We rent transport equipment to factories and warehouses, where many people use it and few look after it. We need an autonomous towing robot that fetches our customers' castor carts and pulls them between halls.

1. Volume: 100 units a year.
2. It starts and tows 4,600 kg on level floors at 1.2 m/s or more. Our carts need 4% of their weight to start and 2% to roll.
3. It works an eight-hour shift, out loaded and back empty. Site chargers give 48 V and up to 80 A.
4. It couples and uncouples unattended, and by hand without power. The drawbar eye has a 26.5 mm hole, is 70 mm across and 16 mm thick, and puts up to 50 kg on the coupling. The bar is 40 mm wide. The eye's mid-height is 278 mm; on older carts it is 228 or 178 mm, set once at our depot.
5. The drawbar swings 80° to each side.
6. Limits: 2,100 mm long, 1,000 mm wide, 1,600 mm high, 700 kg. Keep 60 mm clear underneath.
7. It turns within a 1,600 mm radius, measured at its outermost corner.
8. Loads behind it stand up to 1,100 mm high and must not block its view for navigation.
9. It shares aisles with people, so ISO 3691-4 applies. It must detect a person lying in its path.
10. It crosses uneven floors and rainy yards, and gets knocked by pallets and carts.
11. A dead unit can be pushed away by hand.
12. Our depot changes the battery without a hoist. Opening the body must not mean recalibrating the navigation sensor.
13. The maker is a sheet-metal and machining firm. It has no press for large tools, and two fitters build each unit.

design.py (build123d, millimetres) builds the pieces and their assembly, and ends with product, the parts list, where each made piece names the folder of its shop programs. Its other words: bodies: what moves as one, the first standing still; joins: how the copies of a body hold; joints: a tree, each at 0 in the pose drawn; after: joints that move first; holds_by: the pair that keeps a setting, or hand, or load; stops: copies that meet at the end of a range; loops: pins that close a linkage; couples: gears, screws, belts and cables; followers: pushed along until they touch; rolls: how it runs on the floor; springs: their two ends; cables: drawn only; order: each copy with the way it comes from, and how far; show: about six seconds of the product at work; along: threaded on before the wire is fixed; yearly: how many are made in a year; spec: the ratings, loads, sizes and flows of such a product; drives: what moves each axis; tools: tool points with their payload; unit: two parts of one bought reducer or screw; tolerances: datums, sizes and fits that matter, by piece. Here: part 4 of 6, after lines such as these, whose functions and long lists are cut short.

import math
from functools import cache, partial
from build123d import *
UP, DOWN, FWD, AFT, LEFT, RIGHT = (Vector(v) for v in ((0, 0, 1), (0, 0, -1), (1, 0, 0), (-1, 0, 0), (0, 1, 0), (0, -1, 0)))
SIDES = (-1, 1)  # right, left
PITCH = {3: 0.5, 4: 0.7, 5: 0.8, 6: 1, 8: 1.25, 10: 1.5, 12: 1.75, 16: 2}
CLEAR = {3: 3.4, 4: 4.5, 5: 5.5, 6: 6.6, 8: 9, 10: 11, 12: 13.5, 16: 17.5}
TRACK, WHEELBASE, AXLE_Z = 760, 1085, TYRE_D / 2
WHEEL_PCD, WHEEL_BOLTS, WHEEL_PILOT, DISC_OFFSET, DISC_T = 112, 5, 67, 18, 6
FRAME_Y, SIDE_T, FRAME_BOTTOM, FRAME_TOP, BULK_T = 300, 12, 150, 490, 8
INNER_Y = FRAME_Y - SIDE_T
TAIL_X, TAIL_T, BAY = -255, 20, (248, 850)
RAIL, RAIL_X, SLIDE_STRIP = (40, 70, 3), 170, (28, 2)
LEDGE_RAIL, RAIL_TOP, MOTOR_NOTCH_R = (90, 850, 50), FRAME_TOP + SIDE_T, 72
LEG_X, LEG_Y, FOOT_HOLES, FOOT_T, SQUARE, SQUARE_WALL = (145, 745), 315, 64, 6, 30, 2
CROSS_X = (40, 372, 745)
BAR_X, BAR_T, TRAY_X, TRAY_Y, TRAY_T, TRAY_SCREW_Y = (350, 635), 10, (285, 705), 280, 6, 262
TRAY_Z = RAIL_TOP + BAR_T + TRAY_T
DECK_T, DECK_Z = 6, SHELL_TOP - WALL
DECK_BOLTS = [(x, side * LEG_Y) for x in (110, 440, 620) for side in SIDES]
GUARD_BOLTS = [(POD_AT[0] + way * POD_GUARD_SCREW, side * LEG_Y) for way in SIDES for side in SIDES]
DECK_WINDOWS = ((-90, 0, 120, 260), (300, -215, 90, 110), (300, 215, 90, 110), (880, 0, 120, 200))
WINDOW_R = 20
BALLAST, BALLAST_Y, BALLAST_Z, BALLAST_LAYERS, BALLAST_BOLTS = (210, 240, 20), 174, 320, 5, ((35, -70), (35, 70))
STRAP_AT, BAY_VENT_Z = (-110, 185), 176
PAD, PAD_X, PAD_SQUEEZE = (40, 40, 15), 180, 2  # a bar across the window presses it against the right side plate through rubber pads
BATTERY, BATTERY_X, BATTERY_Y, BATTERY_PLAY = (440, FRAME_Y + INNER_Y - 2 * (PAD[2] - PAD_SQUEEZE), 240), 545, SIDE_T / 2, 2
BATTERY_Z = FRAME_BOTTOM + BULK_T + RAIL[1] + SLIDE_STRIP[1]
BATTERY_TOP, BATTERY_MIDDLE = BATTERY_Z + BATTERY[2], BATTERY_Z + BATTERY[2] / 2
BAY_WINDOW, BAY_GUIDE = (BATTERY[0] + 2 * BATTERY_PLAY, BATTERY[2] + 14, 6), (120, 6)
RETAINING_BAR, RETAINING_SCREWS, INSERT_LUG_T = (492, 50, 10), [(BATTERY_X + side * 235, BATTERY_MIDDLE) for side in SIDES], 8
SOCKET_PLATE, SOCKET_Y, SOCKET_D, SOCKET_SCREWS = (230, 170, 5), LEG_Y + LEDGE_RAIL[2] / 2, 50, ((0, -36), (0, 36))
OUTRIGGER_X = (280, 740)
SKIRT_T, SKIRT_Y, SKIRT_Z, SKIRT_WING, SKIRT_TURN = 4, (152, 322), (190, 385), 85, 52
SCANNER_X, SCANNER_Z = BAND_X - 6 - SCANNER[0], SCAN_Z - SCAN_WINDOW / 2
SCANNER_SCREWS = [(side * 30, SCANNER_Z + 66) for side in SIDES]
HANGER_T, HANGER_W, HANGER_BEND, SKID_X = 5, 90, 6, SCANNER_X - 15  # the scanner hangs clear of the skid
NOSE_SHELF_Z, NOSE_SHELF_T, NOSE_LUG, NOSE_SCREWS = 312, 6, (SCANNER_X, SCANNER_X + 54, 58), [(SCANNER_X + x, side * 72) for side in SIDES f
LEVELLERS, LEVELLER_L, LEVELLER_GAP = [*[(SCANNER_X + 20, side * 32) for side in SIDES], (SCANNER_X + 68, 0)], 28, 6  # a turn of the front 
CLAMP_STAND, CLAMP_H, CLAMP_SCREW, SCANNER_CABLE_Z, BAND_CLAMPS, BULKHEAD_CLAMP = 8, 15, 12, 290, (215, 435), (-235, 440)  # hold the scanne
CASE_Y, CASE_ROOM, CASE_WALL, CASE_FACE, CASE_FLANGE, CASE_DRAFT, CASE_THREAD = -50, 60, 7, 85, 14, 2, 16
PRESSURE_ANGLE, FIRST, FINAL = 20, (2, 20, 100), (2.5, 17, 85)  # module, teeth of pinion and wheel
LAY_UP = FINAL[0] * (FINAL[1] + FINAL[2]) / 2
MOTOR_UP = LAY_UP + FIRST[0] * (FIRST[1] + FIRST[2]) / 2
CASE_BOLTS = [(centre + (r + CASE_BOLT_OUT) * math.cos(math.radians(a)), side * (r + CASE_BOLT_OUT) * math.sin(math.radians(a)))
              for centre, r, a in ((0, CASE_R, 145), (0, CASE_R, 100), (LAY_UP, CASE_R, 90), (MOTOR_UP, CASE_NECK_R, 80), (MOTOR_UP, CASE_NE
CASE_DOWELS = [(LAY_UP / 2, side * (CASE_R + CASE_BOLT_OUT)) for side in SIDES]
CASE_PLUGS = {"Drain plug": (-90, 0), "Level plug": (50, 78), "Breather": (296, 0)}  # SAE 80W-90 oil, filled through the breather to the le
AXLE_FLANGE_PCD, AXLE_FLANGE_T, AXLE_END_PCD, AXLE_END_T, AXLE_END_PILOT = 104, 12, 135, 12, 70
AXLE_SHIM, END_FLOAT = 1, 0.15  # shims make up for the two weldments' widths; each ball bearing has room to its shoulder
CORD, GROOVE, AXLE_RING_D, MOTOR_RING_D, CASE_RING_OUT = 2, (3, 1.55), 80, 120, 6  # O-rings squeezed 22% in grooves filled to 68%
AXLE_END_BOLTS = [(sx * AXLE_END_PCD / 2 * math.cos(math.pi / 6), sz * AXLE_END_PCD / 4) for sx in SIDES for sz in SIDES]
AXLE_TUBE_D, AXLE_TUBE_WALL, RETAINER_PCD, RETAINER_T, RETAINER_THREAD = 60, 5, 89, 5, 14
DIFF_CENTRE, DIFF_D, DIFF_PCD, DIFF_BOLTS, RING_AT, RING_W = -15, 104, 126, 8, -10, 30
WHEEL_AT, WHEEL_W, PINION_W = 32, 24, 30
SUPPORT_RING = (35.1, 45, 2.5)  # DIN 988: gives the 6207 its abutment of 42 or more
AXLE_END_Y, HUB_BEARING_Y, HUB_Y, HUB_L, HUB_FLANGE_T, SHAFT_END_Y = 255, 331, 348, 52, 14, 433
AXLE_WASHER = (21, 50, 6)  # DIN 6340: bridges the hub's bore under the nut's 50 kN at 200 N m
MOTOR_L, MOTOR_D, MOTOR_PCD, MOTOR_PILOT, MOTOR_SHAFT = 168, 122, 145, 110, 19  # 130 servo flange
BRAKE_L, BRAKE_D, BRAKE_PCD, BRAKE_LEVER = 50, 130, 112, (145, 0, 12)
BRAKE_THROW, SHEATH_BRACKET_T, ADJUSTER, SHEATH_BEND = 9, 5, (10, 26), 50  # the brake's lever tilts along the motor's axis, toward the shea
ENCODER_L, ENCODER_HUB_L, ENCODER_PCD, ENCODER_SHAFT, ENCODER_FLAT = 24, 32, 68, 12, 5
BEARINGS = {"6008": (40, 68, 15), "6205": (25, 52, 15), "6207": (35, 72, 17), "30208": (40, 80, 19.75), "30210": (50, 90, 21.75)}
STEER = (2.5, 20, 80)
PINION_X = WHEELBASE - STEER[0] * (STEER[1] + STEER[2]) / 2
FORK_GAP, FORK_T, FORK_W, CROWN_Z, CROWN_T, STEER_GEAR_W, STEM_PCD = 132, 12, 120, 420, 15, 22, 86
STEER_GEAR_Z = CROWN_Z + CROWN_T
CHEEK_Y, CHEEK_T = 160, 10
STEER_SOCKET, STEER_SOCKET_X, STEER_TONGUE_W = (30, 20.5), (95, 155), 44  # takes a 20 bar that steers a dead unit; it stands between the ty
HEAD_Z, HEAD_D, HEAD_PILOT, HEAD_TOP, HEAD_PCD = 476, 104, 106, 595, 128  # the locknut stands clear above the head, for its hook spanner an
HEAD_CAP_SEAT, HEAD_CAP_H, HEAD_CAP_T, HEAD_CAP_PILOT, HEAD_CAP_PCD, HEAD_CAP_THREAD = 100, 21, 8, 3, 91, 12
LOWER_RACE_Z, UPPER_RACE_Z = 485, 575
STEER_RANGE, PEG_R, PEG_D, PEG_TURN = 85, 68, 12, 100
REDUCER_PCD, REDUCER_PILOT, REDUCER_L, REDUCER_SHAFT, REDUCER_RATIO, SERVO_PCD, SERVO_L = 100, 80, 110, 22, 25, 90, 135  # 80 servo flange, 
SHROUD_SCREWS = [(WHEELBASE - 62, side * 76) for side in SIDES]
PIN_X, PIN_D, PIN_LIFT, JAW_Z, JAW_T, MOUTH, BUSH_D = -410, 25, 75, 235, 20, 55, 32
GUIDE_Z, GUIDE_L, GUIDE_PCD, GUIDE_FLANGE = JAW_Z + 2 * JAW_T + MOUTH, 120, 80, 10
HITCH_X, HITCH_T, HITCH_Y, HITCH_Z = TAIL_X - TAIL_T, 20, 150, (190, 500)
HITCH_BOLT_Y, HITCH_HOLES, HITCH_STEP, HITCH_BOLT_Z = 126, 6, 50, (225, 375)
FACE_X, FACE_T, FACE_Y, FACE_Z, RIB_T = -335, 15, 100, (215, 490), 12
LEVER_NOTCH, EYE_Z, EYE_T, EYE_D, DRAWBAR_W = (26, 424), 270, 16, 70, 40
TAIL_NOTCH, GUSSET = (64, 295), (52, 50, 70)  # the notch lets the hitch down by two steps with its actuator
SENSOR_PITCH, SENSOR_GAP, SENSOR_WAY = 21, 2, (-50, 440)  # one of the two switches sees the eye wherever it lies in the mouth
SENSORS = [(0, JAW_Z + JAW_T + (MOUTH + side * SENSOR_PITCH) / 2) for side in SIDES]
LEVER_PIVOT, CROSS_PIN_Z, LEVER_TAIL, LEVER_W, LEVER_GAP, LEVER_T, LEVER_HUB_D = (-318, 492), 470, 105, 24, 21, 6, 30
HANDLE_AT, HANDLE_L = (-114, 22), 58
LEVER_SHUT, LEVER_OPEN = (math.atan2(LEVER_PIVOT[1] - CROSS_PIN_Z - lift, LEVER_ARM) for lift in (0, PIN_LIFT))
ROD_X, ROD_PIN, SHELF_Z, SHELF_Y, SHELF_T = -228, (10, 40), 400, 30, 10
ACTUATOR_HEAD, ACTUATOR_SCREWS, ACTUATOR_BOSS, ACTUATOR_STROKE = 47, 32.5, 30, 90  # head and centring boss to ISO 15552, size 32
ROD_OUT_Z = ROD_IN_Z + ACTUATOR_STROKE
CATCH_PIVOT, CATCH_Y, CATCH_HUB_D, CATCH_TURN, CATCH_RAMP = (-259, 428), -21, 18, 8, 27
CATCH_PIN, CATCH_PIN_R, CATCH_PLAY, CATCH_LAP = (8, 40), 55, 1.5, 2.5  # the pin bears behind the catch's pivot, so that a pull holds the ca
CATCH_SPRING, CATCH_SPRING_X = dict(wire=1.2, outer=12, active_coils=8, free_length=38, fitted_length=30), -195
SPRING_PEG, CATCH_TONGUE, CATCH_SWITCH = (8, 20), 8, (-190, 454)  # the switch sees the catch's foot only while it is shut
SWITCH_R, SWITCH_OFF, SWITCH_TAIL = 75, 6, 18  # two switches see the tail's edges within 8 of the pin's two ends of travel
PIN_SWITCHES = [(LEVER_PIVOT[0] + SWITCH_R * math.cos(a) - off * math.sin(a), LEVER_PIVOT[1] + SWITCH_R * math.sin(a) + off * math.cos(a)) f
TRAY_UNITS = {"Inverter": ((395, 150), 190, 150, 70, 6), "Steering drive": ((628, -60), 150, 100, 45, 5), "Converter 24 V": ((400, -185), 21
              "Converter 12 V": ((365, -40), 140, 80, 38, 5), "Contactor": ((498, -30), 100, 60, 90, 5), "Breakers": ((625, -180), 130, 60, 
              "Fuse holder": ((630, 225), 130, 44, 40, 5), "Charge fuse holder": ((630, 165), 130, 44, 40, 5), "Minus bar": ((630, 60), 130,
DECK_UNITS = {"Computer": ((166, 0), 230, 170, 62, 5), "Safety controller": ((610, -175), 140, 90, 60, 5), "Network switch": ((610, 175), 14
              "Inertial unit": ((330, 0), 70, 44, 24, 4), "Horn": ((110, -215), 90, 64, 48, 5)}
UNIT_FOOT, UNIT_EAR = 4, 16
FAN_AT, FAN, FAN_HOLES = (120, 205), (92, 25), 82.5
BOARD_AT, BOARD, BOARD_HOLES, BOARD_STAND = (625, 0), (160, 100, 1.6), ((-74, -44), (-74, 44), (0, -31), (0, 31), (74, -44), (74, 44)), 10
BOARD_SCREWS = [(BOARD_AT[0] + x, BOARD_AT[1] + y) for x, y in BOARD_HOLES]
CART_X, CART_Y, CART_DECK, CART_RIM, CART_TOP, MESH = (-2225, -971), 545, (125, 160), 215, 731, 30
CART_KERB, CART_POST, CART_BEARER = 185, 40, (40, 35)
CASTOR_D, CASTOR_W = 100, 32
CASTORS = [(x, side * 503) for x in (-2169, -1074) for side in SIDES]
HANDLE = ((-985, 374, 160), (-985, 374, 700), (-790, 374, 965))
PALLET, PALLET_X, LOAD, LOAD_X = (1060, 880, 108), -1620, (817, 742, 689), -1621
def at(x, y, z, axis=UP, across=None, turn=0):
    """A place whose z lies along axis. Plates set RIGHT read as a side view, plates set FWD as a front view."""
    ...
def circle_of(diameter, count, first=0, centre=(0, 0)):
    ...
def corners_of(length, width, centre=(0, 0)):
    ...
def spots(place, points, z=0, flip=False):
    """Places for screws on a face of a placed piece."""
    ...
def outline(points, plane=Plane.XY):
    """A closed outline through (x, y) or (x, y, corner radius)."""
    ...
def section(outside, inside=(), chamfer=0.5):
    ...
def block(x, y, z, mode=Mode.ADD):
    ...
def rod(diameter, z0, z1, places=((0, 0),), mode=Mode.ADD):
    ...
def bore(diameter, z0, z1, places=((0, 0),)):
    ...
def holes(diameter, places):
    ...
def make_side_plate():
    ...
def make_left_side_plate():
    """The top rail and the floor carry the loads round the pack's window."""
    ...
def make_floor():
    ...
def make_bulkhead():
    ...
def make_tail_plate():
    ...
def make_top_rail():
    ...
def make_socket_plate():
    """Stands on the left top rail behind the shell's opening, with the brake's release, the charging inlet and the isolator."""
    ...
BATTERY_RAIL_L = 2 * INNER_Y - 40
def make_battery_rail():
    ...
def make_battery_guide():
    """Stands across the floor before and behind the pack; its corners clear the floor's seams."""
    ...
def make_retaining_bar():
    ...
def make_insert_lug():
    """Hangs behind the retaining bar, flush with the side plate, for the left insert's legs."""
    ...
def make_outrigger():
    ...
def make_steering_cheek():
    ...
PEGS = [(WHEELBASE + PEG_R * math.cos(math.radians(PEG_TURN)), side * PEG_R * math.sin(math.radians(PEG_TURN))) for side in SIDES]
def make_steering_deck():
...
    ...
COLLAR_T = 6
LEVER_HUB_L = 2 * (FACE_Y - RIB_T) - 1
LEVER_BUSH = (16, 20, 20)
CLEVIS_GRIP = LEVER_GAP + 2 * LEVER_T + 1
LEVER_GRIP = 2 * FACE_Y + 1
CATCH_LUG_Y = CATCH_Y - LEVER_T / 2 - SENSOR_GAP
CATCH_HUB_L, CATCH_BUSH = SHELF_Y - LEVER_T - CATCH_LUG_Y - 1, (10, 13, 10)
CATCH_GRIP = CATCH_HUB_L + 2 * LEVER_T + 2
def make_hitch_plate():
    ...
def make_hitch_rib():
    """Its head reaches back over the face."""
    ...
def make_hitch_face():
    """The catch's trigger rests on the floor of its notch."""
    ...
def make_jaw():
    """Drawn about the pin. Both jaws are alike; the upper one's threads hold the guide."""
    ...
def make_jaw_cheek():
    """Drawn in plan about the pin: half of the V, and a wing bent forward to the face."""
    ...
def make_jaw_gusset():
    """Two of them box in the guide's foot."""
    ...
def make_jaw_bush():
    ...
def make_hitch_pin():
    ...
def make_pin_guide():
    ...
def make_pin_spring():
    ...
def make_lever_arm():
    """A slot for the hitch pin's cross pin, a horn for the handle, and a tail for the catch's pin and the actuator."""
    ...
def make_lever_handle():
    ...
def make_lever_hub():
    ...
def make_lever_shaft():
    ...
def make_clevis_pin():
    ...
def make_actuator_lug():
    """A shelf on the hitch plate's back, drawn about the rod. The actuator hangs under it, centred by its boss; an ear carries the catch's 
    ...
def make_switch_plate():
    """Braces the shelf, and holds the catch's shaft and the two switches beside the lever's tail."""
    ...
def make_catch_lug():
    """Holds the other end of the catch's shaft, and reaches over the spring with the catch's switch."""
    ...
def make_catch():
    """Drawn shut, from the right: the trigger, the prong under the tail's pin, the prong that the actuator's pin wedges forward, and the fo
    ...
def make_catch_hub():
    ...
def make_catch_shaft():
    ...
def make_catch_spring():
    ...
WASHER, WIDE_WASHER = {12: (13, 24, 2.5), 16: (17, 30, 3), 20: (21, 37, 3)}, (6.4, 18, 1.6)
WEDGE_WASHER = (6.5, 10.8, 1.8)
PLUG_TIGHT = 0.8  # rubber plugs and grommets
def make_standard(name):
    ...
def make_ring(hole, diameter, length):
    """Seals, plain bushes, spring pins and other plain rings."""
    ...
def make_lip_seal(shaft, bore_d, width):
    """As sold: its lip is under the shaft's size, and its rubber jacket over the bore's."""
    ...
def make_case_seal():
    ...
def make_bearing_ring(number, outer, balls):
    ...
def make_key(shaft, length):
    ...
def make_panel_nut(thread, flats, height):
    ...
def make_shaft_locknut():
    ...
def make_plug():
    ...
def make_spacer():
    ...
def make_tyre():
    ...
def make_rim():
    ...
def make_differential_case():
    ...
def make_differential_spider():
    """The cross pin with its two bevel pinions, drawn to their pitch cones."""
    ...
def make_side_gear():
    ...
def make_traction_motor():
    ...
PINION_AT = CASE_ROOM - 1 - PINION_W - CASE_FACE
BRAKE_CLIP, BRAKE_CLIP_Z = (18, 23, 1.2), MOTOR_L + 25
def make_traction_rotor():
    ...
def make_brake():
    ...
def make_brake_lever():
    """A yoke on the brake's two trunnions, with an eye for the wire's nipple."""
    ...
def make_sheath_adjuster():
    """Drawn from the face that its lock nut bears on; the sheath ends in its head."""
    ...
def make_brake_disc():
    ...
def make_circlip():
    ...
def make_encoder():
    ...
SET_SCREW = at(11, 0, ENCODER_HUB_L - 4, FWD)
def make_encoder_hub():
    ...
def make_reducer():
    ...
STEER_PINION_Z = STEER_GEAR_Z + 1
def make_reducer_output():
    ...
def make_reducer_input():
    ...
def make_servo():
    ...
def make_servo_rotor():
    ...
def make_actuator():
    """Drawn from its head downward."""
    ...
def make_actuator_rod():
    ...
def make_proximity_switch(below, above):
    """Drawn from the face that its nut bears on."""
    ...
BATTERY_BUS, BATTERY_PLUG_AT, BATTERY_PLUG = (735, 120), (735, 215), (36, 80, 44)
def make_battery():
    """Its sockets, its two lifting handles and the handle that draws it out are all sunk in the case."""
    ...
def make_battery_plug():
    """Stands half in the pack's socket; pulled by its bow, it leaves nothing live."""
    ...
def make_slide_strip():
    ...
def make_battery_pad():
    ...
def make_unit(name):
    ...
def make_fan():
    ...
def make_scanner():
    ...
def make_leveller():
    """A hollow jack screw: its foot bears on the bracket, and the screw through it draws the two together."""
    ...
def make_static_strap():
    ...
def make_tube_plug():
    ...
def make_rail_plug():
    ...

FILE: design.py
def make_window_trim(length, width):
    with BuildPart() as trim:
        for grow, z0, z1, mode in ((PLUG_TIGHT / 2, -DECK_T, 0, Mode.ADD), (4, 0, 1.5, Mode.ADD), (-1.5, -DECK_T, 1.5, Mode.SUBTRACT)):
            with BuildSketch(Plane.XY.offset(z0)):
                RectangleRounded(length + 2 * grow, width + 2 * grow, WINDOW_R + grow)
            extrude(amount=z1 - z0, mode=mode)
    return trim.part


def make_cable_clamp():
    """The cable runs along its x."""
    with BuildPart() as clamp:
        block((-8, 8), (-8, CLAMP_SCREW + 8), (0, CLAMP_H))
        bore(6.2, -8, 8, [at(0, 0, CLAMP_STAND, FWD)])
        holes(CLEAR[5], [(0, CLAMP_SCREW)])
    return clamp.part


def make_grommet(hole, grip, lead=None):
    """One that seals on a lead is drawn stretched to it."""
    with BuildPart() as grommet:
        revolve(section([(hole + PLUG_TIGHT, grip), (hole + 4, grip + 1.5)], [(lead or hole - 5, grip + 1.5)]), Axis.Z)
    return grommet.part


# ---------------------------------------------------------------- the cart

def make_cart():
    (x0, x1), (low, high) = CART_X, CART_DECK
    handle = [Vector(x, -y, z) for x, y, z in HANDLE] + [Vector(p) for p in HANDLE[::-1]]
    with BuildPart() as cart:
        block(CART_X, (-CART_Y, CART_Y), (low, CART_RIM))
        block((x0, x1 - 30), (25 - CART_Y, CART_Y - 25), (high, CART_RIM), Mode.SUBTRACT)
        block((x0 + CART_POST, x1 - CART_POST), (-CART_Y, CART_Y), (CART_KERB, CART_RIM), Mode.SUBTRACT)
        with Locations(((x0 + x1) / 2, 0, low - CART_BEARER[1] / 2)):  # two bearers cross under the deck
            Box(x1 - x0, *CART_BEARER)
            Box(CART_BEARER[0], 2 * CART_Y, CART_BEARER[1])
        for x, y in CASTORS:
            block((x - 15, x + 55), (y - 24, y + 24), (CASTOR_D + 6, low))
            for side in SIDES:
                extrude(outline([(x - 14, CASTOR_D / 2 - 14, 10), (x + 14, CASTOR_D / 2 - 14, 10), (x + 55, CASTOR_D + 7), (x - 6, CASTOR_D + 7)], Plane.XZ.offset(-y - side * 21)), 3, both=True)
            rod(12, -22, 22, [at(x, y, CASTOR_D / 2, LEFT)])
        with BuildLine() as path:
            FilletPolyline(*handle, radius=70)
        with BuildSketch(Plane(handle[0], z_dir=UP)):
            Circle(15)
        sweep(path=path.line)
        # the drawbar rises from the deck to the eye
        neck = PIN_X - 150
        with BuildPart():
            extrude(outline([(x1 - 5, low + 30), (neck, EYE_Z), (PIN_X, EYE_Z), (PIN_X, EYE_Z + EYE_T), (neck, EYE_Z + EYE_T), (x1 - 5, low + 30 + EYE_T)], Plane.XZ), CART_Y, both=True)
            half = [(PIN_X, DRAWBAR_W / 2), (neck, DRAWBAR_W / 2), (x1 - 5, 250), (x1 - 5, 205), (neck - 45, 0)]
            extrude(outline([(x, -y) for x, y in half[:-1]] + half[::-1]), CART_TOP, dir=UP, mode=Mode.INTERSECT)
        rod(EYE_D, EYE_Z, EYE_Z + EYE_T, [(PIN_X, 0)])
        bore(26.5, EYE_Z, EYE_Z + EYE_T, [(PIN_X, 0)])
    return cart.part


def make_cart_side():
    length, height = CART_X[1] - CART_X[0], CART_TOP - CART_RIM
    across, up = int((length - 50) // MESH), int((height - 50) // MESH)
    with BuildPart() as side:
        with BuildSketch():
            Rectangle(length, height)
            Rectangle(across * MESH, up * MESH, mode=Mode.SUBTRACT)
        extrude(amount=12.5, both=True)
        meshes = [Wire.make_polygon([(x + a * (MESH - 6) / 2, y + b * (MESH - 6) / 2, -2) for a, b in ((-1, -1), (1, -1), (1, 1), (-1, 1))])
                  for x in (MESH * (i - (across - 1) / 2) for i in range(across)) for y in (MESH * (j - (up - 1) / 2) for j in range(up))]
        add(Solid.extrude(Face(Wire.make_rect(length - 10, height - 10, Plane.XY.offset(-2)), meshes), UP * 4))
    return side.part


def make_castor_wheel():
    with BuildPart() as wheel:
        revolve(section([(CASTOR_D, CASTOR_W)], [(12.4, CASTOR_W)], 4), Axis.Z)
    return wheel.part


def make_pallet():
    length, width, height = PALLET
    with BuildPart() as pallet:
        with Locations((0, 0, (height - 20) / 2)), GridLocations(1, (width - 90) / 2, 1, 3):
            Box(length, 90, height - 20)
        with Locations((0, 0, height - 30)), GridLocations((length - 110) / 2, 1, 3, 1):
            Box(110, width, 20)
        with Locations((0, 0, height - 10)), GridLocations(1, (width - 100) / 4, 1, 5):
            Box(length, 100, 20)
    return pallet.part


def make_load():
    """A stack of boards, strapped to the pallet."""
    length, width, height = LOAD
    with BuildPart() as load:
        block((-length / 2, length / 2), (-width / 2, width / 2), (0, height))
        for z in (k * height / 8 for k in range(1, 8)):
            block((-length, length), (-width, width), (z - 1.5, z + 1.5), Mode.SUBTRACT)
            block((2 - length / 2, length / 2 - 2), (2 - width / 2, width / 2 - 2), (z - 1.5, z + 1.5))
        for plane, half, apart in ((Plane.YZ, width / 2, 205), (Plane.XZ, length / 2, 250)):
            for side in SIDES:
                extrude(outline([(half + 62, 0), (half + 4, height + 3), (-half - 4, height + 3), (-half - 62, 0), (-half - 58, 0), (-half, height - 1), (half, height - 1), (half + 58, 0)],
                                plane.offset(side * apart)), 24, both=True)
                with Locations(*[Location(plane.offset(side * apart)) * Pos(way * (half + 42), height / 3) for way in SIDES]):
                    Box(16, 70, 56)  # the buckles
    return load.part


# ---------------------------------------------------------------- the parts list: each piece, where its copies stand, and the body that carries them

PIECES, SHAPES, PLACES, CARRIED = {}, {}, {}, {}
S235, ALU, ALU_SHEET, ALLOY, CASE_STEEL, FREE_STEEL = "mild steel S235", "aluminium 6061-T6", "aluminium 5052-H32", "alloy steel 42CrMo4", "case-hardening steel 16MnCr5", "free-cutting steel 11SMnPb30"
S355 = "structural steel S355"
DARK, RED, WHITE, BLACK, ZINC, STEEL = "#303236 paint", "#b8323c paint", "#eef0f4 plastic", "#26282c plastic", "zinc steel", "steel"


def part(name, shape, places, entry, on):
    PIECES[name], SHAPES[name], PLACES[name] = entry, shape, places if isinstance(places, list) else [places]
    for copy, body in zip(copies(name), [on] * len(PLACES[name]) if isinstance(on, str) else on):
        CARRIED.setdefault(body, []).append(copy)


def made(name, shape, places, material=S235, finish=DARK, on="chassis", **more):
    part(name, shape, places, {"folder": shape.__name__.removeprefix("make_"), "material": material, "finish": finish, **more}, on)


def bought(name, what, shape, places, grams, finish=BLACK, on="chassis", **more):
    part(name, shape, places, {"bought": what, "finish": finish, "grams": grams, **more}, on)


def standard(name, what, places, on="chassis", **more):
    part(name, partial(make_standard, what), places, {"bought": what, **more}, on)

def bearing(name, code, places, inner_on, outer_on="chassis"):
    number, _, seals = code.partition("-")
    hole, diameter, width = BEARINGS[number]
    kind = "tapered roller" if len(number) == 5 else "sealed and greased ball" if seals else "ball"
    what = f"BEARING {code}" if code == "6205" else f"{kind} bearing {code}, {hole} x {diameter} x {width}"
    for ring, outer, on in (("inner", False, inner_on), ("outer", True, outer_on)):
        bought(f"{name} {ring} ring", what, partial(make_bearing_ring, number, outer, "ball" in what), places, round((diameter**2 - hole**2) * width / (400 if outer else 600)), STEEL, on)


def copies(*names):
    return [f"{name}-{k + 1}" for name in names for k in range(len(PLACES[name]))]


def place_of(copy):
    name, _, number = copy.rpartition("-")
    return PLACES[name][int(number) - 1]


def fitted(name):
    shape = SHAPES[name]()
    return [place * shape for place in PLACES[name]]


def thread(d, start, end, male=False, pitch=None):
    return {"male": male, "d": d, "pitch": pitch or PITCH[d], "from": list(start), "to": list(end)}


def threads(d, points, z0, z1):
    return [thread(d, (x, y, z0), (x, y, z1)) for x, y in points]


def each(places, *moves):
    return [place * move for place in places for move in moves]


def rise(z, flip=False):
    return Pos(0, 0, z) * Rot(180 * flip, 0, 0)


def across(y, thickness, x=0, z=0):
    """A side-view plate on each side, its inner face at y."""
    return [at(x, -y, z, RIGHT), at(x, y + thickness, z, RIGHT)]


def on_each(places, points, z=0, flip=False):
    return [p for place in places for p in spots(place, points, z, flip)]


EPDM = dict(finish="black rubber", material="rubber EPDM")
HERE, WHEELS = Location(), ["right wheel", "left wheel"]

# Chassis
made("Floor", make_floor, at(0, 0, FRAME_BOTTOM))
made("Side plate", make_side_plate, across(INNER_Y, SIDE_T)[0])
made("Left side plate", make_left_side_plate, across(INNER_Y, SIDE_T)[1])
made("Bulkhead", make_bulkhead, [at(BAY[0] - BULK_T, 0, 0, FWD), at(BAY[1], 0, 0, FWD)])
made("Tail plate", make_tail_plate, at(HITCH_X, 0, 0, FWD))
made("Top rail", make_top_rail, [at(0, side * LEG_Y, FRAME_TOP) for side in SIDES])
made("Battery rail", make_battery_rail, [at(BATTERY_X + side * RAIL_X, -BATTERY_RAIL_L / 2, FRAME_BOTTOM + BULK_T + RAIL[1] / 2, LEFT) for side in SIDES])
made("Battery guide", make_battery_guide, [at(BATTERY_X + side * BAY_WINDOW[0] / 2, 0, FRAME_BOTTOM + BULK_T, FWD * side) for side in SIDES])
made("Outrigger", make_outrigger, [at(x - side * BULK_T / 2, 0, 0, FWD * side) for side in SIDES for x in OUTRIGGER_X])
made("Steering cheek", make_steering_cheek, across(CHEEK_Y, CHEEK_T))
made("Steering deck", make_steering_deck, at(0, 0, FRAME_TOP), S355)
made("Right guard tube", make_right_guard_tube, HERE)
made("Left guard tube", make_left_guard_tube, HERE)
made("Guard band", make_guard_band, HERE, S355)
made("Scanner plate", make_scanner_plate, HERE, S355)
made("Shelf lug", make_shelf_lug, [at(0, 0, NOSE_SHELF_Z - NOSE_SHELF_T), at(0, 0, NOSE_SHELF_Z, DOWN)])
made("Skirt", make_skirt, [at(HITCH_X, side * SKIRT_Y[0], sum(SKIRT_Z) / 2, UP * side) for side in SIDES])
SOCKET_FACE = SOCKET_Y + SOCKET_PLATE[2]
made("Socket plate", make_socket_plate, at(0, SOCKET_FACE, 0, RIGHT))
bought("Tube plug", "rubber plug for 40 x 3 tube", make_tube_plug, [at(*(tube_path(side)[0] + AFT * 4), FWD) for side in SIDES], 18, **EPDM)
BALLAST_PLACES = [at(TAIL_X, side * BALLAST_Y, BALLAST_Z, FWD, LEFT * side) for side in SIDES]
made("Ballast", make_ballast, each(BALLAST_PLACES, *[rise(k * BALLAST[2]) for k in range(BALLAST_LAYERS)]))
standard("Ballast washer", "ISO7089 M12", on_each(BALLAST_PLACES, BALLAST_BOLTS, BALLAST_LAYERS * BALLAST[2]))
standard("Ballast bolt", "ISO4762 M12x120", each(PLACES["Ballast washer"], rise(WASHER[12][2])))
STRAP = at(BAY[0] - BULK_T, *STRAP_AT, AFT)
bought("Static strap", "conductive rubber earthing strap", make_static_strap, STRAP, 30, "black rubber", material="rubber")
standard("Strap screw", "ISO7380 M8x12", STRAP * rise(4))

# Transaxle
CASES = [at(0, CASE_Y, AXLE_Z, LEFT * side, UP) for side in SIDES]
AXLE, LAY, MOTOR = CASES[1], CASES[1] * Pos(LAY_UP, 0, 0), CASES[1] * Pos(MOTOR_UP, 0, CASE_FACE)
ROTOR = MOTOR * Rot(0, 0, 180 / FIRST[1])
outward = lambda y: [at(0, side * y, AXLE_Z, LEFT * side, UP) for side in SIDES]
level = lambda y: [at(0, side * y, AXLE_Z, LEFT * side) for side in SIDES]
made("Right case", make_right_case, CASES[0], "aluminium A356", "aluminium")
made("Left case", make_left_case, CASES[1], "aluminium A356", "aluminium")
NBR = dict(finish="black rubber", material="rubber NBR")
bought("Case seal", "O-ring cord 2 NBR, vulcanised to a ring", make_case_seal, CASES[0] * rise(GROOVE[1] / 2), 5, **NBR)
standard("Flange O-ring", f"ORING {AXLE_RING_D - CORD}x{CORD}", each(CASES, rise(CASE_FACE - GROOVE[1] / 2)), **NBR)
standard("Motor O-ring", f"ORING {MOTOR_RING_D - CORD}x{CORD}", MOTOR * rise(-GROOVE[1] / 2), **NBR)
standard("Case dowel", "ISO2338 8x24", spots(AXLE, CASE_DOWELS, -12))
standard("Case screw", "ISO4762 M8x25", spots(AXLE, CASE_BOLTS, CASE_FLANGE))
for plug, place in CASE_PLUGS.items():
    bought(plug, f"{plug.lower()} M12 with seal", make_plug, CASES[0] * Pos(*place, CASE_FACE), 25, ZINC, threads=[thread(12, (0, 0, 0), (0, 0, -12), True)])
DIFFERENTIAL = "bevel differential gearbox, 800 N m, side gears splined JIS D 2001 28 x 26 x 1"
bought("Differential case", DIFFERENTIAL, make_differential_case, AXLE, 3400, STEEL, "differential", threads=threads(10, circle_of(DIFF_PCD, DIFF_BOLTS), RING_AT, RING_AT - 12))
bought("Differential spider", DIFFERENTIAL, make_differential_spider, AXLE * at(0, 0, DIFF_CENTRE, LEFT), 320, STEEL, "differential")
bought("Side gear", DIFFERENTIAL, make_side_gear, [at(0, CASE_Y + DIFF_CENTRE, AXLE_Z, LEFT * side, UP) for side in SIDES], 290, STEEL, WHEELS)
made("Ring gear", make_ring_gear, AXLE * rise(RING_AT), CASE_STEEL, STEEL, "differential")
standard("Ring gear screw", "ISO4762 M10x40", spots(AXLE, circle_of(DIFF_PCD, DIFF_BOLTS), RING_AT + RING_W), "differential")
bearing("Differential bearing", "6008", each(CASES, rise(CASE_ROOM)), "differential")
made("Lay shaft", make_lay_shaft, LAY * rise(-LAY_END), CASE_STEEL, STEEL, "lay shaft")
bought("Lay key", "parallel key DIN 6885 A 8x7x22", partial(make_key, 30, LAY_KEY[2]), LAY * rise(LAY_KEY[1] - LAY_END), 8, STEEL, "lay shaft")
made("First wheel", make_first_wheel, LAY * rise(WHEEL_AT), CASE_STEEL, STEEL, "lay shaft")
made("Lay spacer", make_lay_spacer, LAY * rise(WHEEL_AT + WHEEL_W), FREE_STEEL, STEEL, "lay shaft")
bearing("Lay bearing", "6205", each(CASES, Pos(LAY_UP, 0, CASE_ROOM)), "lay shaft")
TRACTION = "permanent-magnet traction motor 48 V 2.2 kW, 12.4 N m at 1700 rpm, 28 N m peak, with absolute rotor sensor, thermistor, shaft seal and keyed tail"
bought("Traction motor", TRACTION, make_traction_motor, MOTOR, 9200, DARK, threads=threads(6, circle_of(BRAKE_PCD, 3, 60), MOTOR_L, MOTOR_L - 14))
bought("Traction rotor", TRACTION, make_traction_rotor, ROTOR, 4100, STEEL, "traction rotor", threads=threads(6, [(0, 0)], PINION_AT + 0.3, PINION_AT + 18))
made("Motor pinion", make_motor_pinion, ROTOR * rise(PINION_AT), CASE_STEEL, STEEL, "traction rotor")
standard("Motor screw", "ISO4762 M8x25", spots(MOTOR, circle_of(MOTOR_PCD, 4, 45), 14))
BRAKE, PARKING = MOTOR * rise(MOTOR_L), "spring-applied brake 24 V 30 W, 10 N m, with hand release, 3 x M6 on 112"
bought("Brake", PARKING, make_brake, BRAKE, 3000, STEEL, threads=threads(4, circle_of(ENCODER_PCD, 2, 90), BRAKE_L, BRAKE_L - 10))
bought("Brake lever", PARKING, make_brake_lever, BRAKE, 200, ZINC, "brake lever")
bought("Brake disc", PARKING, make_brake_disc, ROTOR * rise(MOTOR_L + 1), 300, STEEL, "traction rotor")
bought("Brake circlip", "circlip DIN 471 19x1.2", make_circlip, ROTOR * rise(BRAKE_CLIP_Z), 1, "blackened steel", "traction rotor", material="spring steel")
made("Sheath bracket", make_sheath_bracket, BRAKE * rise(BRAKE_L), finish=ZINC)
standard("Brake screw", "ISO4762 M6x65", spots(BRAKE, circle_of(BRAKE_PCD, 3, 60), BRAKE_L + SHEATH_BRACKET_T))
SHEATH_SEAT = BRAKE * Pos(BRAKE_LEVER[0], 0, BRAKE_L + SHEATH_BRACKET_T)
bought("Sheath adjuster", "Bowden cable adjuster M6 with lock nut", make_sheath_adjuster, SHEATH_SEAT, 9, ZINC, threads=[thread(6, (0, 0, 0), (0, 0, -ADJUSTER[0]), True)])
ENCODERS = [BRAKE * rise(BRAKE_L), at(WHEELBASE, 0, HEAD_TOP + HEAD_CAP_H, turn=180)]
ENCODER_HUBS = [ROTOR * rise(MOTOR_L + BRAKE_L), ENCODERS[1]]
for which, kind, place, hub, on in zip(("Traction", "Steering"), ("sine-cosine, 1024 lines", "absolute, 14 bit"), ENCODERS, ENCODER_HUBS, ("traction rotor", "fork")):
    what = f"two-channel safety encoder 24 V, {kind}, 12 hollow shaft with a flat, on a spring tether"
    bought(f"{which} encoder", what, make_encoder, place, 160)
    bought(f"{which} encoder hub", what, make_encoder_hub, hub, 40, STEEL, on, threads=[thread(3, SET_SCREW.position, (SET_SCREW * rise(-6)).position)])
standard("Encoder set screw", "ISO4026 M3x6", each(ENCODER_HUBS, SET_SCREW), ["traction rotor", "fork"])
standard("Encoder screw", "ISO4762 M4x8", on_each(ENCODERS, circle_of(ENCODER_PCD, 2, 90), 2))
FLANGES = each(CASES, rise(CASE_FACE - FLANGE_SPIGOT))
made("Axle flange", make_axle_flange, FLANGES)
made("Right axle tube", make_right_axle_tube, outward(axle_tube_start(-1))[0])
made("Left axle tube", make_left_axle_tube, outward(axle_tube_start(1))[1])
made("Axle end", make_axle_end, level(AXLE_END_Y))
bought("Axle seal", "lip seal 30 x 47 x 7 NBR", partial(make_lip_seal, *AXLE_SEAL), each(FLANGES, rise(2)), 12, **NBR)
standard("Flange screw", "ISO4762 M8x25", on_each(CASES, circle_of(AXLE_FLANGE_PCD, 6, 30), CASE_FACE + AXLE_FLANGE_T))
made("Axle shim", make_axle_shim, across(FRAME_Y, AXLE_SHIM, 0, AXLE_Z), finish=ZINC)
standard("Axle bolt", "ISO4762 M12x25", on_each(level(FRAME_Y + AXLE_SHIM + AXLE_END_T), AXLE_END_BOLTS))
for side, which, place in zip(SIDES, ("Right", "Left"), (make_right_half_shaft, make_left_half_shaft)):
    made(f"{which} half shaft", place, outward(shaft_start(side))[side > 0], ALLOY, STEEL, WHEELS[side > 0])
bought("Support ring", "support ring DIN 988 S 35x45x2.5", partial(make_ring, *SUPPORT_RING), outward(HUB_BEARING_Y - SUPPORT_RING[2]), 12, STEEL, WHEELS)
bearing("Hub bearing", "6207-2RS", outward(HUB_BEARING_Y), WHEELS)
made("Bearing retainer", make_bearing_retainer, level(HUB_Y), finish=ZINC)
standard("Retainer screw", "ISO4762 M6x16", on_each(level(HUB_Y), circle_of(RETAINER_PCD, 4), RETAINER_T))
bought("Hub key", "parallel key DIN 6885 A 10x8x45", partial(make_key, 32, hub_key(1)[2]), outward(hub_key(1)[1] + shaft_start(1)), 24, STEEL, WHEELS)
made("Rear hub", make_rear_hub, outward(HUB_Y), "steel C45", "blackened steel", WHEELS)

# Steering and front wheel
PIVOT, REDUCER = at(WHEELBASE, 0, 0), at(PINION_X, 0, RAIL_TOP)
PINION = REDUCER * Rot(0, 0, 180 / STEER[1])
FRONT = at(WHEELBASE, 0, AXLE_Z, RIGHT)
made("Steering head", make_steering_head, PIVOT * rise(HEAD_Z), "steel C45", "blackened steel")
standard("Head screw", "ISO4762 M10x25", spots(PIVOT, circle_of(HEAD_PCD, 4, 45), HEAD_Z + HEAD_FLANGE[1]))
bearing("Lower stem bearing", "30210", PIVOT * rise(LOWER_RACE_Z), "fork")
bearing("Upper stem bearing", "30208", PIVOT * rise(UPPER_RACE_Z + BEARINGS["30208"][2], True), "fork")
bought("Stem seal", "lip seal 60 x 90 x 8 NBR", partial(make_lip_seal, 60, 90, 8), PIVOT * rise(HEAD_Z), 35, **NBR)
bought("Stem locknut", "self-locking nut KMK 8, M40 x 1.5", make_shaft_locknut, PIVOT * rise(UPPER_RACE_Z + BEARINGS["30208"][2]), 85, STEEL, "fork", threads=[thread(40, (0, 0, 0), (0, 0, 11), pitch=1.5)])
made("Head cap", make_head_cap, PIVOT * rise(HEAD_TOP - HEAD_CAP_PILOT), ALU, "aluminium")
standard("Head cap screw", "ISO4762 M5x30", spots(PIVOT, circle_of(HEAD_CAP_PCD, 4, 45), HEAD_TOP + HEAD_CAP_H))
made("Stem", make_stem, PIVOT * rise(STEM_FOOT) * Rot(0, 0, 180), ALLOY, STEEL, "fork")
made("Steering gear", make_steering_gear, PIVOT * rise(STEER_GEAR_Z), CASE_STEEL, STEEL, "fork")
made("Fork crown", make_fork_crown, PIVOT * rise(CROWN_Z), on="fork")
made("Steering socket", make_steering_socket, at(WHEELBASE + STEER_SOCKET_X[0], 0, CROWN_Z - STEER_SOCKET[0] / 2, FWD), on="fork")
made("Fork leg", make_fork_leg, across(FORK_GAP / 2, FORK_T, WHEELBASE, AXLE_Z), S355, on="fork")
standard("Crown screw", "ISO4762 M10x50", spots(PIVOT, circle_of(STEM_PCD, 6), CROWN_Z, True), "fork")
bought("Stop peg", "spring pin ISO 8752 12x40", partial(make_ring, 7, PEG_D, 40), [PIVOT * Pos(PEG_R, 0, STEER_GEAR_Z + 2), *spots(HERE, PEGS, RAIL_TOP - 40)], 22, STEEL, ["fork", "chassis", "chassis"])  # drawn closed to its hole
made("Gear shroud", make_gear_shroud, PIVOT, "PA12", BLACK)
standard("Shroud screw", "TAPPING 4.2x25", spots(HERE, SHROUD_SCREWS, RAIL_TOP))
GEARBOX, SERVO = f"planetary reducer 90 mm, {REDUCER_RATIO}:1, 110 N m", "brushless servo motor 48 V 750 W, 2.39 N m at 3000 rpm"
bought("Reducer", GEARBOX, make_reducer, REDUCER, 1900, "aluminium", threads=threads(5, circle_of(SERVO_PCD, 4), REDUCER_L, REDUCER_L - 14))
bought("Reducer output", GEARBOX, make_reducer_output, PINION, 800, STEEL, "pinion", threads=threads(6, [(0, 0)], STEER_PINION_Z - RAIL_TOP + 0.3, STEER_PINION_Z - RAIL_TOP + 18))
bought("Reducer input", GEARBOX, make_reducer_input, REDUCER, 350, STEEL, "servo rotor")
standard("Reducer screw", "ISO4762 M6x20", spots(REDUCER, circle_of(REDUCER_PCD, 4, 45), 10))
made("Steering pinion", make_steering_pinion, PINION * rise(STEER_PINION_Z - RAIL_TOP), CASE_STEEL, STEEL, "pinion")
SHAFT_ENDS = [ROTOR * rise(PINION_AT, True), PINION * rise(STEER_PINION_Z - RAIL_TOP, True)]
made("End washer", make_end_washer, SHAFT_ENDS, FREE_STEEL, STEEL, ["traction rotor", "pinion"])
bought("End lock washer", "wedge-locking washer pair M6", partial(make_ring, *WEDGE_WASHER), each(SHAFT_ENDS, rise(4)), 1, ZINC, ["traction rotor", "pinion"])
standard("End screw", "ISO4762 M6x16", each(SHAFT_ENDS, rise(4 + WEDGE_WASHER[2])), ["traction rotor", "pinion"])
bought("Steering servo", SERVO, make_servo, REDUCER * rise(REDUCER_L), 2100)
bought("Servo rotor", SERVO, make_servo_rotor, REDUCER * rise(REDUCER_L), 800, STEEL, "servo rotor")
standard("Servo screw", "ISO4762 M5x20", spots(REDUCER, circle_of(SERVO_PCD, 4), REDUCER_L + 10))
made("Front hub", make_front_hub, FRONT * rise(-FRONT_HUB_L / 2), "steel C45", "blackened steel", "front wheel")
bearing("Front bearing", "6205-2RS", [FRONT * rise(-FRONT_HUB_L / 2), FRONT * rise(FRONT_HUB_L / 2, True)], "fork", "front wheel")
made("Hub spacer", make_hub_spacer, FRONT * rise(15 - FRONT_HUB_L / 2), FREE_STEEL, STEEL, "fork")
made("Fork spacer", make_fork_spacer, [FRONT * rise(-FORK_GAP / 2), FRONT * rise(FRONT_HUB_L / 2)], FREE_STEEL, ZINC, "fork")
made("Front axle", make_front_axle, FRONT * rise(-AXLE_GRIP / 2 - 12), ALLOY, "blackened steel", "fork")
NUT_SEATS = [*outward(HUB_Y + HUB_L), FRONT * rise(AXLE_GRIP / 2)]
bought("Axle washer", "hardened washer DIN 6340 21 x 50 x 6, 350 HV", partial(make_ring, *AXLE_WASHER), NUT_SEATS, 75, "blackened steel", [*WHEELS, "fork"])
standard("Axle nut", "ISO10511 M20x1.5", each(NUT_SEATS, rise(AXLE_WASHER[2])), [*WHEELS, "fork"], finish="blackened steel")
WHEEL_PLACES, WHEEL, ROLLING = [*outward(TRACK / 2), FRONT], "solid non-marking wheel 4.00-8, 750 kg", [*WHEELS, "front wheel"]
bought("Tyre", WHEEL, make_tyre, WHEEL_PLACES, 11500, "#e4e4e4 rubber", ROLLING, material="rubber NR")
bought("Rim", WHEEL, make_rim, WHEEL_PLACES, 3600, "#3a3c40 paint", ROLLING, material=S235)
standard("Wheel bolt", "ISO4017 M12x20", on_each(WHEEL_PLACES, circle_of(WHEEL_PCD, WHEEL_BOLTS), DISC_OFFSET + DISC_T), [body for body in ROLLING for _ in range(WHEEL_BOLTS)], finish="blackened steel")

# Hitch
PIN, JAWS = at(PIN_X, 0, 0), (JAW_Z, JAW_Z + JAW_T + MOUTH)
LEVER = at(LEVER_PIVOT[0], 0, LEVER_PIVOT[1], RIGHT, turn=math.degrees(LEVER_SHUT))
made("Hitch plate", make_hitch_plate, at(HITCH_X - HITCH_T, 0, 0, FWD))
made("Hitch rib", make_hitch_rib, across(FACE_Y - RIB_T, RIB_T))
made("Hitch face", make_hitch_face, at(FACE_X - FACE_T, 0, 0, FWD))
made("Jaw", make_jaw, [PIN * rise(z) for z in JAWS])
made("Jaw cheek", make_jaw_cheek, [PIN * rise(JAW_Z + JAW_T + MOUTH / 2, side < 0) for side in SIDES])
made("Jaw gusset", make_jaw_gusset, across(GUSSET[0], RIB_T))
SHELF = at(ROD_X, 0, SHELF_Z)
made("Actuator lug", make_actuator_lug, SHELF)
made("Switch plate", make_switch_plate, at(0, SHELF_Y, 0, RIGHT))
made("Catch lug", make_catch_lug, at(0, CATCH_LUG_Y, 0, RIGHT))
made("Jaw bush", make_jaw_bush, [PIN * rise(z) for z in JAWS], "phosphor bronze", "bronze")
standard("Hitch washer", "ISO7089 M16", [at(HITCH_X - HITCH_T, side * HITCH_BOLT_Y, z, AFT) for side in SIDES for z in HITCH_BOLT_Z], finish="blackened steel")
standard("Hitch bolt", "ISO4017 M16x40", each(PLACES["Hitch washer"], rise(WASHER[16][2])), finish="blackened steel")
made("Hitch pin", make_hitch_pin, PIN * rise(JAW_Z), ALLOY, STEEL, "hitch pin")
made("Pin spring", make_pin_spring, PIN * rise(GUIDE_Z + COLLAR_T), "spring steel", STEEL)
made("Pin guide", make_pin_guide, PIN * rise(GUIDE_Z), ALU, "#303236 anodised aluminium")
standard("Guide screw", "ISO4762 M6x25", spots(PIN, circle_of(GUIDE_PCD, 4, 45), GUIDE_Z + GUIDE_FLANGE), finish="blackened steel")
made("Lever hub", make_lever_hub, LEVER * rise(-LEVER_HUB_L / 2), finish=RED, on="lever")
made("Lever arm", make_lever_arm, [LEVER * rise(LEVER_GAP / 2), LEVER * rise(-LEVER_GAP / 2 - LEVER_T)], finish=RED, on="lever")
made("Lever handle", make_lever_handle, LEVER * at(HANDLE_AT[0], HANDLE_AT[1] + HANDLE_L, 0, RIGHT), finish=RED, on="lever")
bought("Lever bush", "sintered bronze bush 16 x 20 x 20", partial(make_ring, LEVER_BUSH[0], LEVER_BUSH[1] + 0.05, LEVER_BUSH[2]), [LEVER * rise(side * LEVER_HUB_L / 2, side > 0) for side in SIDES], 16, "bronze", "lever", material="sintered bronze")
made("Lever shaft", make_lever_shaft, LEVER * rise(-LEVER_GRIP / 2 - 4), "stainless steel 303", "stainless steel")
standard("Lever clip", "DIN6799 12", LEVER * rise(LEVER_GRIP / 2 + 0.05))
PIN_ENDS_Y = CATCH_Y - LEVER_T / 2 - 0.5  # both spring pins reach across the catch
bought("Catch pin", "spring pin ISO 8752 8x40", partial(make_ring, 5, *CATCH_PIN), LEVER * Pos(CATCH_PIN_R, 0, -PIN_ENDS_Y - CATCH_PIN[1]), 9, STEEL, "lever")  # drawn closed to its hole
CATCH = at(CATCH_PIVOT[0], (SHELF_Y - LEVER_T + CATCH_LUG_Y) / 2, CATCH_PIVOT[1], RIGHT)
made("Catch", make_catch, at(0, CATCH_Y + LEVER_T / 2, 0, RIGHT), S355, RED, "catch")
made("Catch hub", make_catch_hub, CATCH * rise(-CATCH_HUB_L / 2), finish=RED, on="catch")
bought("Catch bush", "sintered bronze bush 10 x 13 x 10", partial(make_ring, CATCH_BUSH[0], CATCH_BUSH[1] + 0.05, CATCH_BUSH[2]), [CATCH * rise(side * CATCH_HUB_L / 2, side > 0) for side in SIDES], 4, "bronze", "catch", material="sintered bronze")
made("Catch shaft", make_catch_shaft, CATCH * rise(-CATCH_GRIP / 2 - 3), "stainless steel 303", "stainless steel")
standard("Catch clip", "DIN6799 8", CATCH * rise(CATCH_GRIP / 2 + 0.05))
bought("Spring peg", "spring pin ISO 8752 8x20", partial(make_ring, 5, *SPRING_PEG), at(CATCH_SPRING_X, CATCH_Y, SHELF_Z), 5, STEEL)  # drawn closed to its hole
made("Catch spring", make_catch_spring, at(CATCH_SPRING_X, CATCH_Y, SHELF_Z + SHELF_T), "spring steel", STEEL)
CLEVIS = at(PIN_X, 0, CROSS_PIN_Z, RIGHT)
made("Clevis pin", make_clevis_pin, CLEVIS * rise(-CLEVIS_GRIP / 2 - 3), FREE_STEEL, ZINC, "hitch pin")
standard("Clevis clip", "DIN6799 8", CLEVIS * rise(CLEVIS_GRIP / 2 + 0.05), "hitch pin")
LINEAR = f"self-locking screw linear actuator 24 V 3 A, 750 N, flange-mounted, its rod guided against turning, its limit switches set to {ACTUATOR_STROKE:.0f} stroke"
bought("Actuator", LINEAR, make_actuator, SHELF, 950, "aluminium", threads=threads(6, corners_of(ACTUATOR_SCREWS, ACTUATOR_SCREWS), 0, -14))
bought("Actuator rod", LINEAR, make_actuator_rod, SHELF, 200, "stainless steel", "actuator rod")
standard("Actuator screw", "ISO4762 M6x20", spots(SHELF, corners_of(ACTUATOR_SCREWS, ACTUATOR_SCREWS), SHELF_T))
bought("Rod pin", "spring pin ISO 8752 10x40", partial(make_ring, 6, *ROD_PIN), at(ROD_X, PIN_ENDS_Y, ROD_OUT_Z, LEFT), 15, STEEL, "actuator rod")  # drawn closed to its hole
EYE_SENSOR_L, SWITCH_L = (28, FACE_X - FACE_T - PIN_X - EYE_D / 2 - SENSOR_GAP), (SHELF_Y - LEVER_GAP / 2 - LEVER_T - SENSOR_GAP, SWITCH_TAIL)
for name, reach, (below, above), places in (("Eye sensor", 6, EYE_SENSOR_L, [at(FACE_X - FACE_T, *p, AFT) for p in SENSORS]), ("Pin sensor", 4, SWITCH_L, [at(x, SHELF_Y, z, LEFT) for x, z in PIN_SWITCHES]),
                                            ("Catch sensor", 4, (LEVER_T, sum(SWITCH_L) - LEVER_T), at(CATCH_SWITCH[0], CATCH_LUG_Y - LEVER_T, CATCH_SWITCH[1], RIGHT))):
    bought(name, f"inductive proximity switch M12 x 1, {below + above:.0f} long, {reach} mm range, 24 V, with nut", partial(make_proximity_switch, below, above), places, 30, "chrome",
           threads=[thread(12, (0, 0, 0), (0, 0, -below), True, 1)])
bought("Hitch grommet", "sleeve grommet 15 x 20 x 20", partial(make_grommet, 20, HITCH_T), at(HITCH_X - HITCH_T, *SENSOR_WAY, FWD), 4, **EPDM)

# Battery, inner frame and electrics
PACK = "lithium iron phosphate pack 51.2 V 200 Ah, with management, protection, thermistors and a finger-safe 175 A plug"
bought("Battery", PACK, make_battery, at(BATTERY_X, BATTERY_Y, BATTERY_Z), 110000, "#3c4a5c paint")
bought("Battery plug", PACK, make_battery_plug, at(*BATTERY_PLUG_AT, BATTERY_TOP), 250, "#2f5fd0 plastic")
bought("Slide strip", "self-adhesive polyamide slide strip 28 x 2", make_slide_strip, [at(BATTERY_X + side * RAIL_X, 0, BATTERY_Z) for side in SIDES], 34, material="PA6")
bought("Battery pad", "self-adhesive rubber pad 40 x 40 x 15", make_battery_pad, [at(BATTERY_X + side * PAD_X, y, BATTERY_MIDDLE, way) for y, way in ((-INNER_Y, RIGHT), (FRAME_Y, LEFT)) for side in SIDES], 28, **EPDM)
made("Retaining bar", make_retaining_bar, at(0, FRAME_Y + RETAINING_BAR[2], 0, RIGHT))
made("Insert lug", make_insert_lug, at(0, FRAME_Y, 0, RIGHT))
standard("Retaining screw", "ISO4762 M8x20", [at(x, FRAME_Y + RETAINING_BAR[2], z, LEFT) for x, z in RETAINING_SCREWS])
made("Battery bar", make_battery_bar, [at(x, 0, RAIL_TOP) for x in BAR_X], finish=ZINC)
standard("Bar screw", "ISO4762 M8x20", [at(x, side * LEG_Y, RAIL_TOP + BAR_T) for x in BAR_X for side in SIDES])
made("Power tray", make_power_tray, at(0, 0, TRAY_Z - TRAY_T), ALU, "aluminium")
standard("Tray screw", "ISO4762 M6x12", [at(x, side * TRAY_SCREW_Y, TRAY_Z) for x in BAR_X for side in SIDES])
FEET = [at(x, side * LEG_Y, RAIL_TOP) for x in LEG_X for side in SIDES]
made("Frame foot", make_frame_foot, FEET)
made("Frame leg", make_frame_leg, each(FEET, rise(FOOT_T)))
made("Frame rail", make_frame_rail, [at(LONG_X[0], side * LEG_Y, FRAME_Z, FWD) for side in SIDES])
made("Frame cross", make_frame_cross, [at(x, -CROSS_L / 2, FRAME_Z, LEFT) for x in CROSS_X])
bought("Rail plug", "rubber plug for 30 x 2 square tube", make_rail_plug, [at(x, side * LEG_Y, FRAME_Z, way) for side in SIDES for x, way in zip(LONG_X, (FWD, AFT))], 10, **EPDM)
standard("Foot screw", "ISO4762 M8x16", on_each(FEET, [(side * FOOT_HOLES / 2, 0) for side in SIDES], FOOT_T))
made("Deck", make_deck, at(0, 0, DECK_Z - DECK_T), ALU, "aluminium")
GUARD_SEATS = [at(x, math.copysign(LEG_Y + SQUARE / 2, y), FRAME_Z, LEFT * math.copysign(1, y)) for x, y in GUARD_BOLTS]
made("Deck boss", make_deck_boss, [*spots(HERE, DECK_BOLTS, FRAME_Z - SQUARE / 2), *each(GUARD_SEATS, rise(-SQUARE))])
standard("Deck bolt", "ISO4762 M6x16", spots(HERE, DECK_BOLTS, DECK_Z))
for which, windows in (("Tail", DECK_WINDOWS[:1]), ("Side", DECK_WINDOWS[1:3]), ("Nose", DECK_WINDOWS[3:4])):
    bought(f"{which} window trim", "rubber edge trim for 6 mm plate", partial(make_window_trim, *windows[0][2:]), [at(x, y, DECK_Z) for x, y, *_ in windows], 15, **EPDM)
UNITS = {"Inverter": ("traction inverter 48 V 200 A, CAN, with key-switch input, precharge and safe torque off", 2400, "aluminium"), "Steering drive": ("servo drive 48 V 20 A, 60 A peak, CAN, with logic supply and safe torque off", 700, BLACK),
         "Converter 24 V": ("isolated converter 48 V to 24 V 15 A, fused", 1100, "aluminium"), "Converter 12 V": ("isolated converter 48 V to 12 V 12 A, fused", 500, "aluminium"),
         "Contactor": ("main contactor 48 V 150 A, 24 V coil", 650, BLACK), "Breakers": ("block of four self-resetting circuit breakers 60 V: 30 A, 10 A, 5 A and 5 A", 180, BLACK),
         "Fuse holder": ("fuse holder with ANL fuse 125 A 80 V", 150, BLACK), "Charge fuse holder": ("fuse holder with ANL fuse 100 A 80 V", 150, BLACK), "Minus bar": ("insulated bus bar 250 A", 220, "copper"),
         "Computer": ("fanless navigation computer 12 V 60 W, with wireless link", 2600, "#44484e paint"), "Safety controller": ("two-channel safety controller 24 V 6 W, with speed monitor and protected outputs to 4 A", 450, "#e5b80b plastic"),
         "Network switch": ("Ethernet switch 12 V 5 W, powering the lidar", 350, "#44484e paint"), "Inertial unit": ("inertial measuring unit 5 V 0.5 W", 60, "#d2691e paint"), "Horn": ("horn 24 V 10 W", 180, BLACK)}
for units, z in ((TRAY_UNITS, TRAY_Z), (DECK_UNITS, DECK_Z)):
    for name, unit in units.items():
        bought(name, UNITS[name][0], partial(make_unit, name), at(*unit[0], z), *UNITS[name][1:])
feet_of = lambda units, size, z: [p for unit in units.values() if unit[-1] == size for p in spots(HERE, unit_screws(*unit), z + UNIT_FOOT)]
standard("Inverter screw", "ISO4762 M6x10", feet_of(TRAY_UNITS, 6, TRAY_Z))
standard("Tray unit screw", "ISO4762 M5x10", feet_of(TRAY_UNITS, 5, TRAY_Z))
standard("Deck unit screw", "ISO4762 M5x10", feet_of(DECK_UNITS, 5, DECK_Z))
standard("Inertial unit screw", "ISO4762 M4x10", feet_of(DECK_UNITS, 4, DECK_Z))
bought("Fan", "fan 92 mm 24 V 3 W with finger guard", make_fan, at(*FAN_AT, DECK_Z), 110)
standard("Fan screw", "ISO4762 M4x30", spots(HERE, corners_of(FAN_HOLES, FAN_HOLES, FAN_AT), DECK_Z + FAN[1]))
BOARD_Z = DECK_Z + BOARD_STAND
bought("Board spacer", "hexagon spacer M3 x 10, male and female", make_spacer, spots(HERE, BOARD_SCREWS, DECK_Z), 2, "brass",
       threads=[thread(3, (0, 0, 0), (0, 0, -5), True), thread(3, (0, 0, BOARD_STAND), (0, 0, 3))])
made("Vehicle board", make_vehicle_board, at(*BOARD_AT, BOARD_Z), "FR4", "green")
standard("Board screw", "ISO4762 M3x6", spots(HERE, BOARD_SCREWS, BOARD_Z + BOARD[2]))
SCANNER_PLACE = at(SCANNER_X, 0, SCANNER_Z)
bought("Safety scanner", "safety laser scanner 24 V 4 W, 275 deg", make_scanner, SCANNER_PLACE, 670, threads=[thread(6, (0, y, z - SCANNER_Z), (12, y, z - SCANNER_Z)) for y, z in SCANNER_SCREWS])
made("Scanner bracket", make_scanner_bracket, HERE)
standard("Scanner screw", "ISO7380 M6x12", [at(SCANNER_X - HANGER_T, y, z, AFT) for y, z in SCANNER_SCREWS])
made("Scanner shelf", make_scanner_shelf, at(0, 0, NOSE_SHELF_Z))
standard("Shelf screw", "ISO4762 M6x12", spots(HERE, NOSE_SCREWS, NOSE_SHELF_Z + NOSE_SHELF_T), finish="blackened steel")
bought("Leveller", "hollow levelling screw M12 x 1 for an M6 screw", make_leveller, spots(HERE, LEVELLERS, HANGER_TOP), 15, "blackened steel", threads=[thread(12, (0, 0, LEVELLER_L - 5), (0, 0, 1.5), True, 1)])
bought("Leveller nut", "thin lock nut M12 x 1", partial(make_panel_nut, 12, 17, 4), spots(HERE, LEVELLERS, NOSE_SHELF_Z + NOSE_SHELF_T), 4, "blackened steel", threads=[thread(12, (0, 0, 0), (0, 0, 4), pitch=1)])
standard("Leveller screw", "ISO4762 M6x35", spots(HERE, LEVELLERS, HANGER_TOP + LEVELLER_L), finish="blackened steel")
CLAMPS = [*map(in_arm, BAND_CLAMPS), at(BAY[1] + BULK_T, *BULKHEAD_CLAMP, FWD, DOWN)]
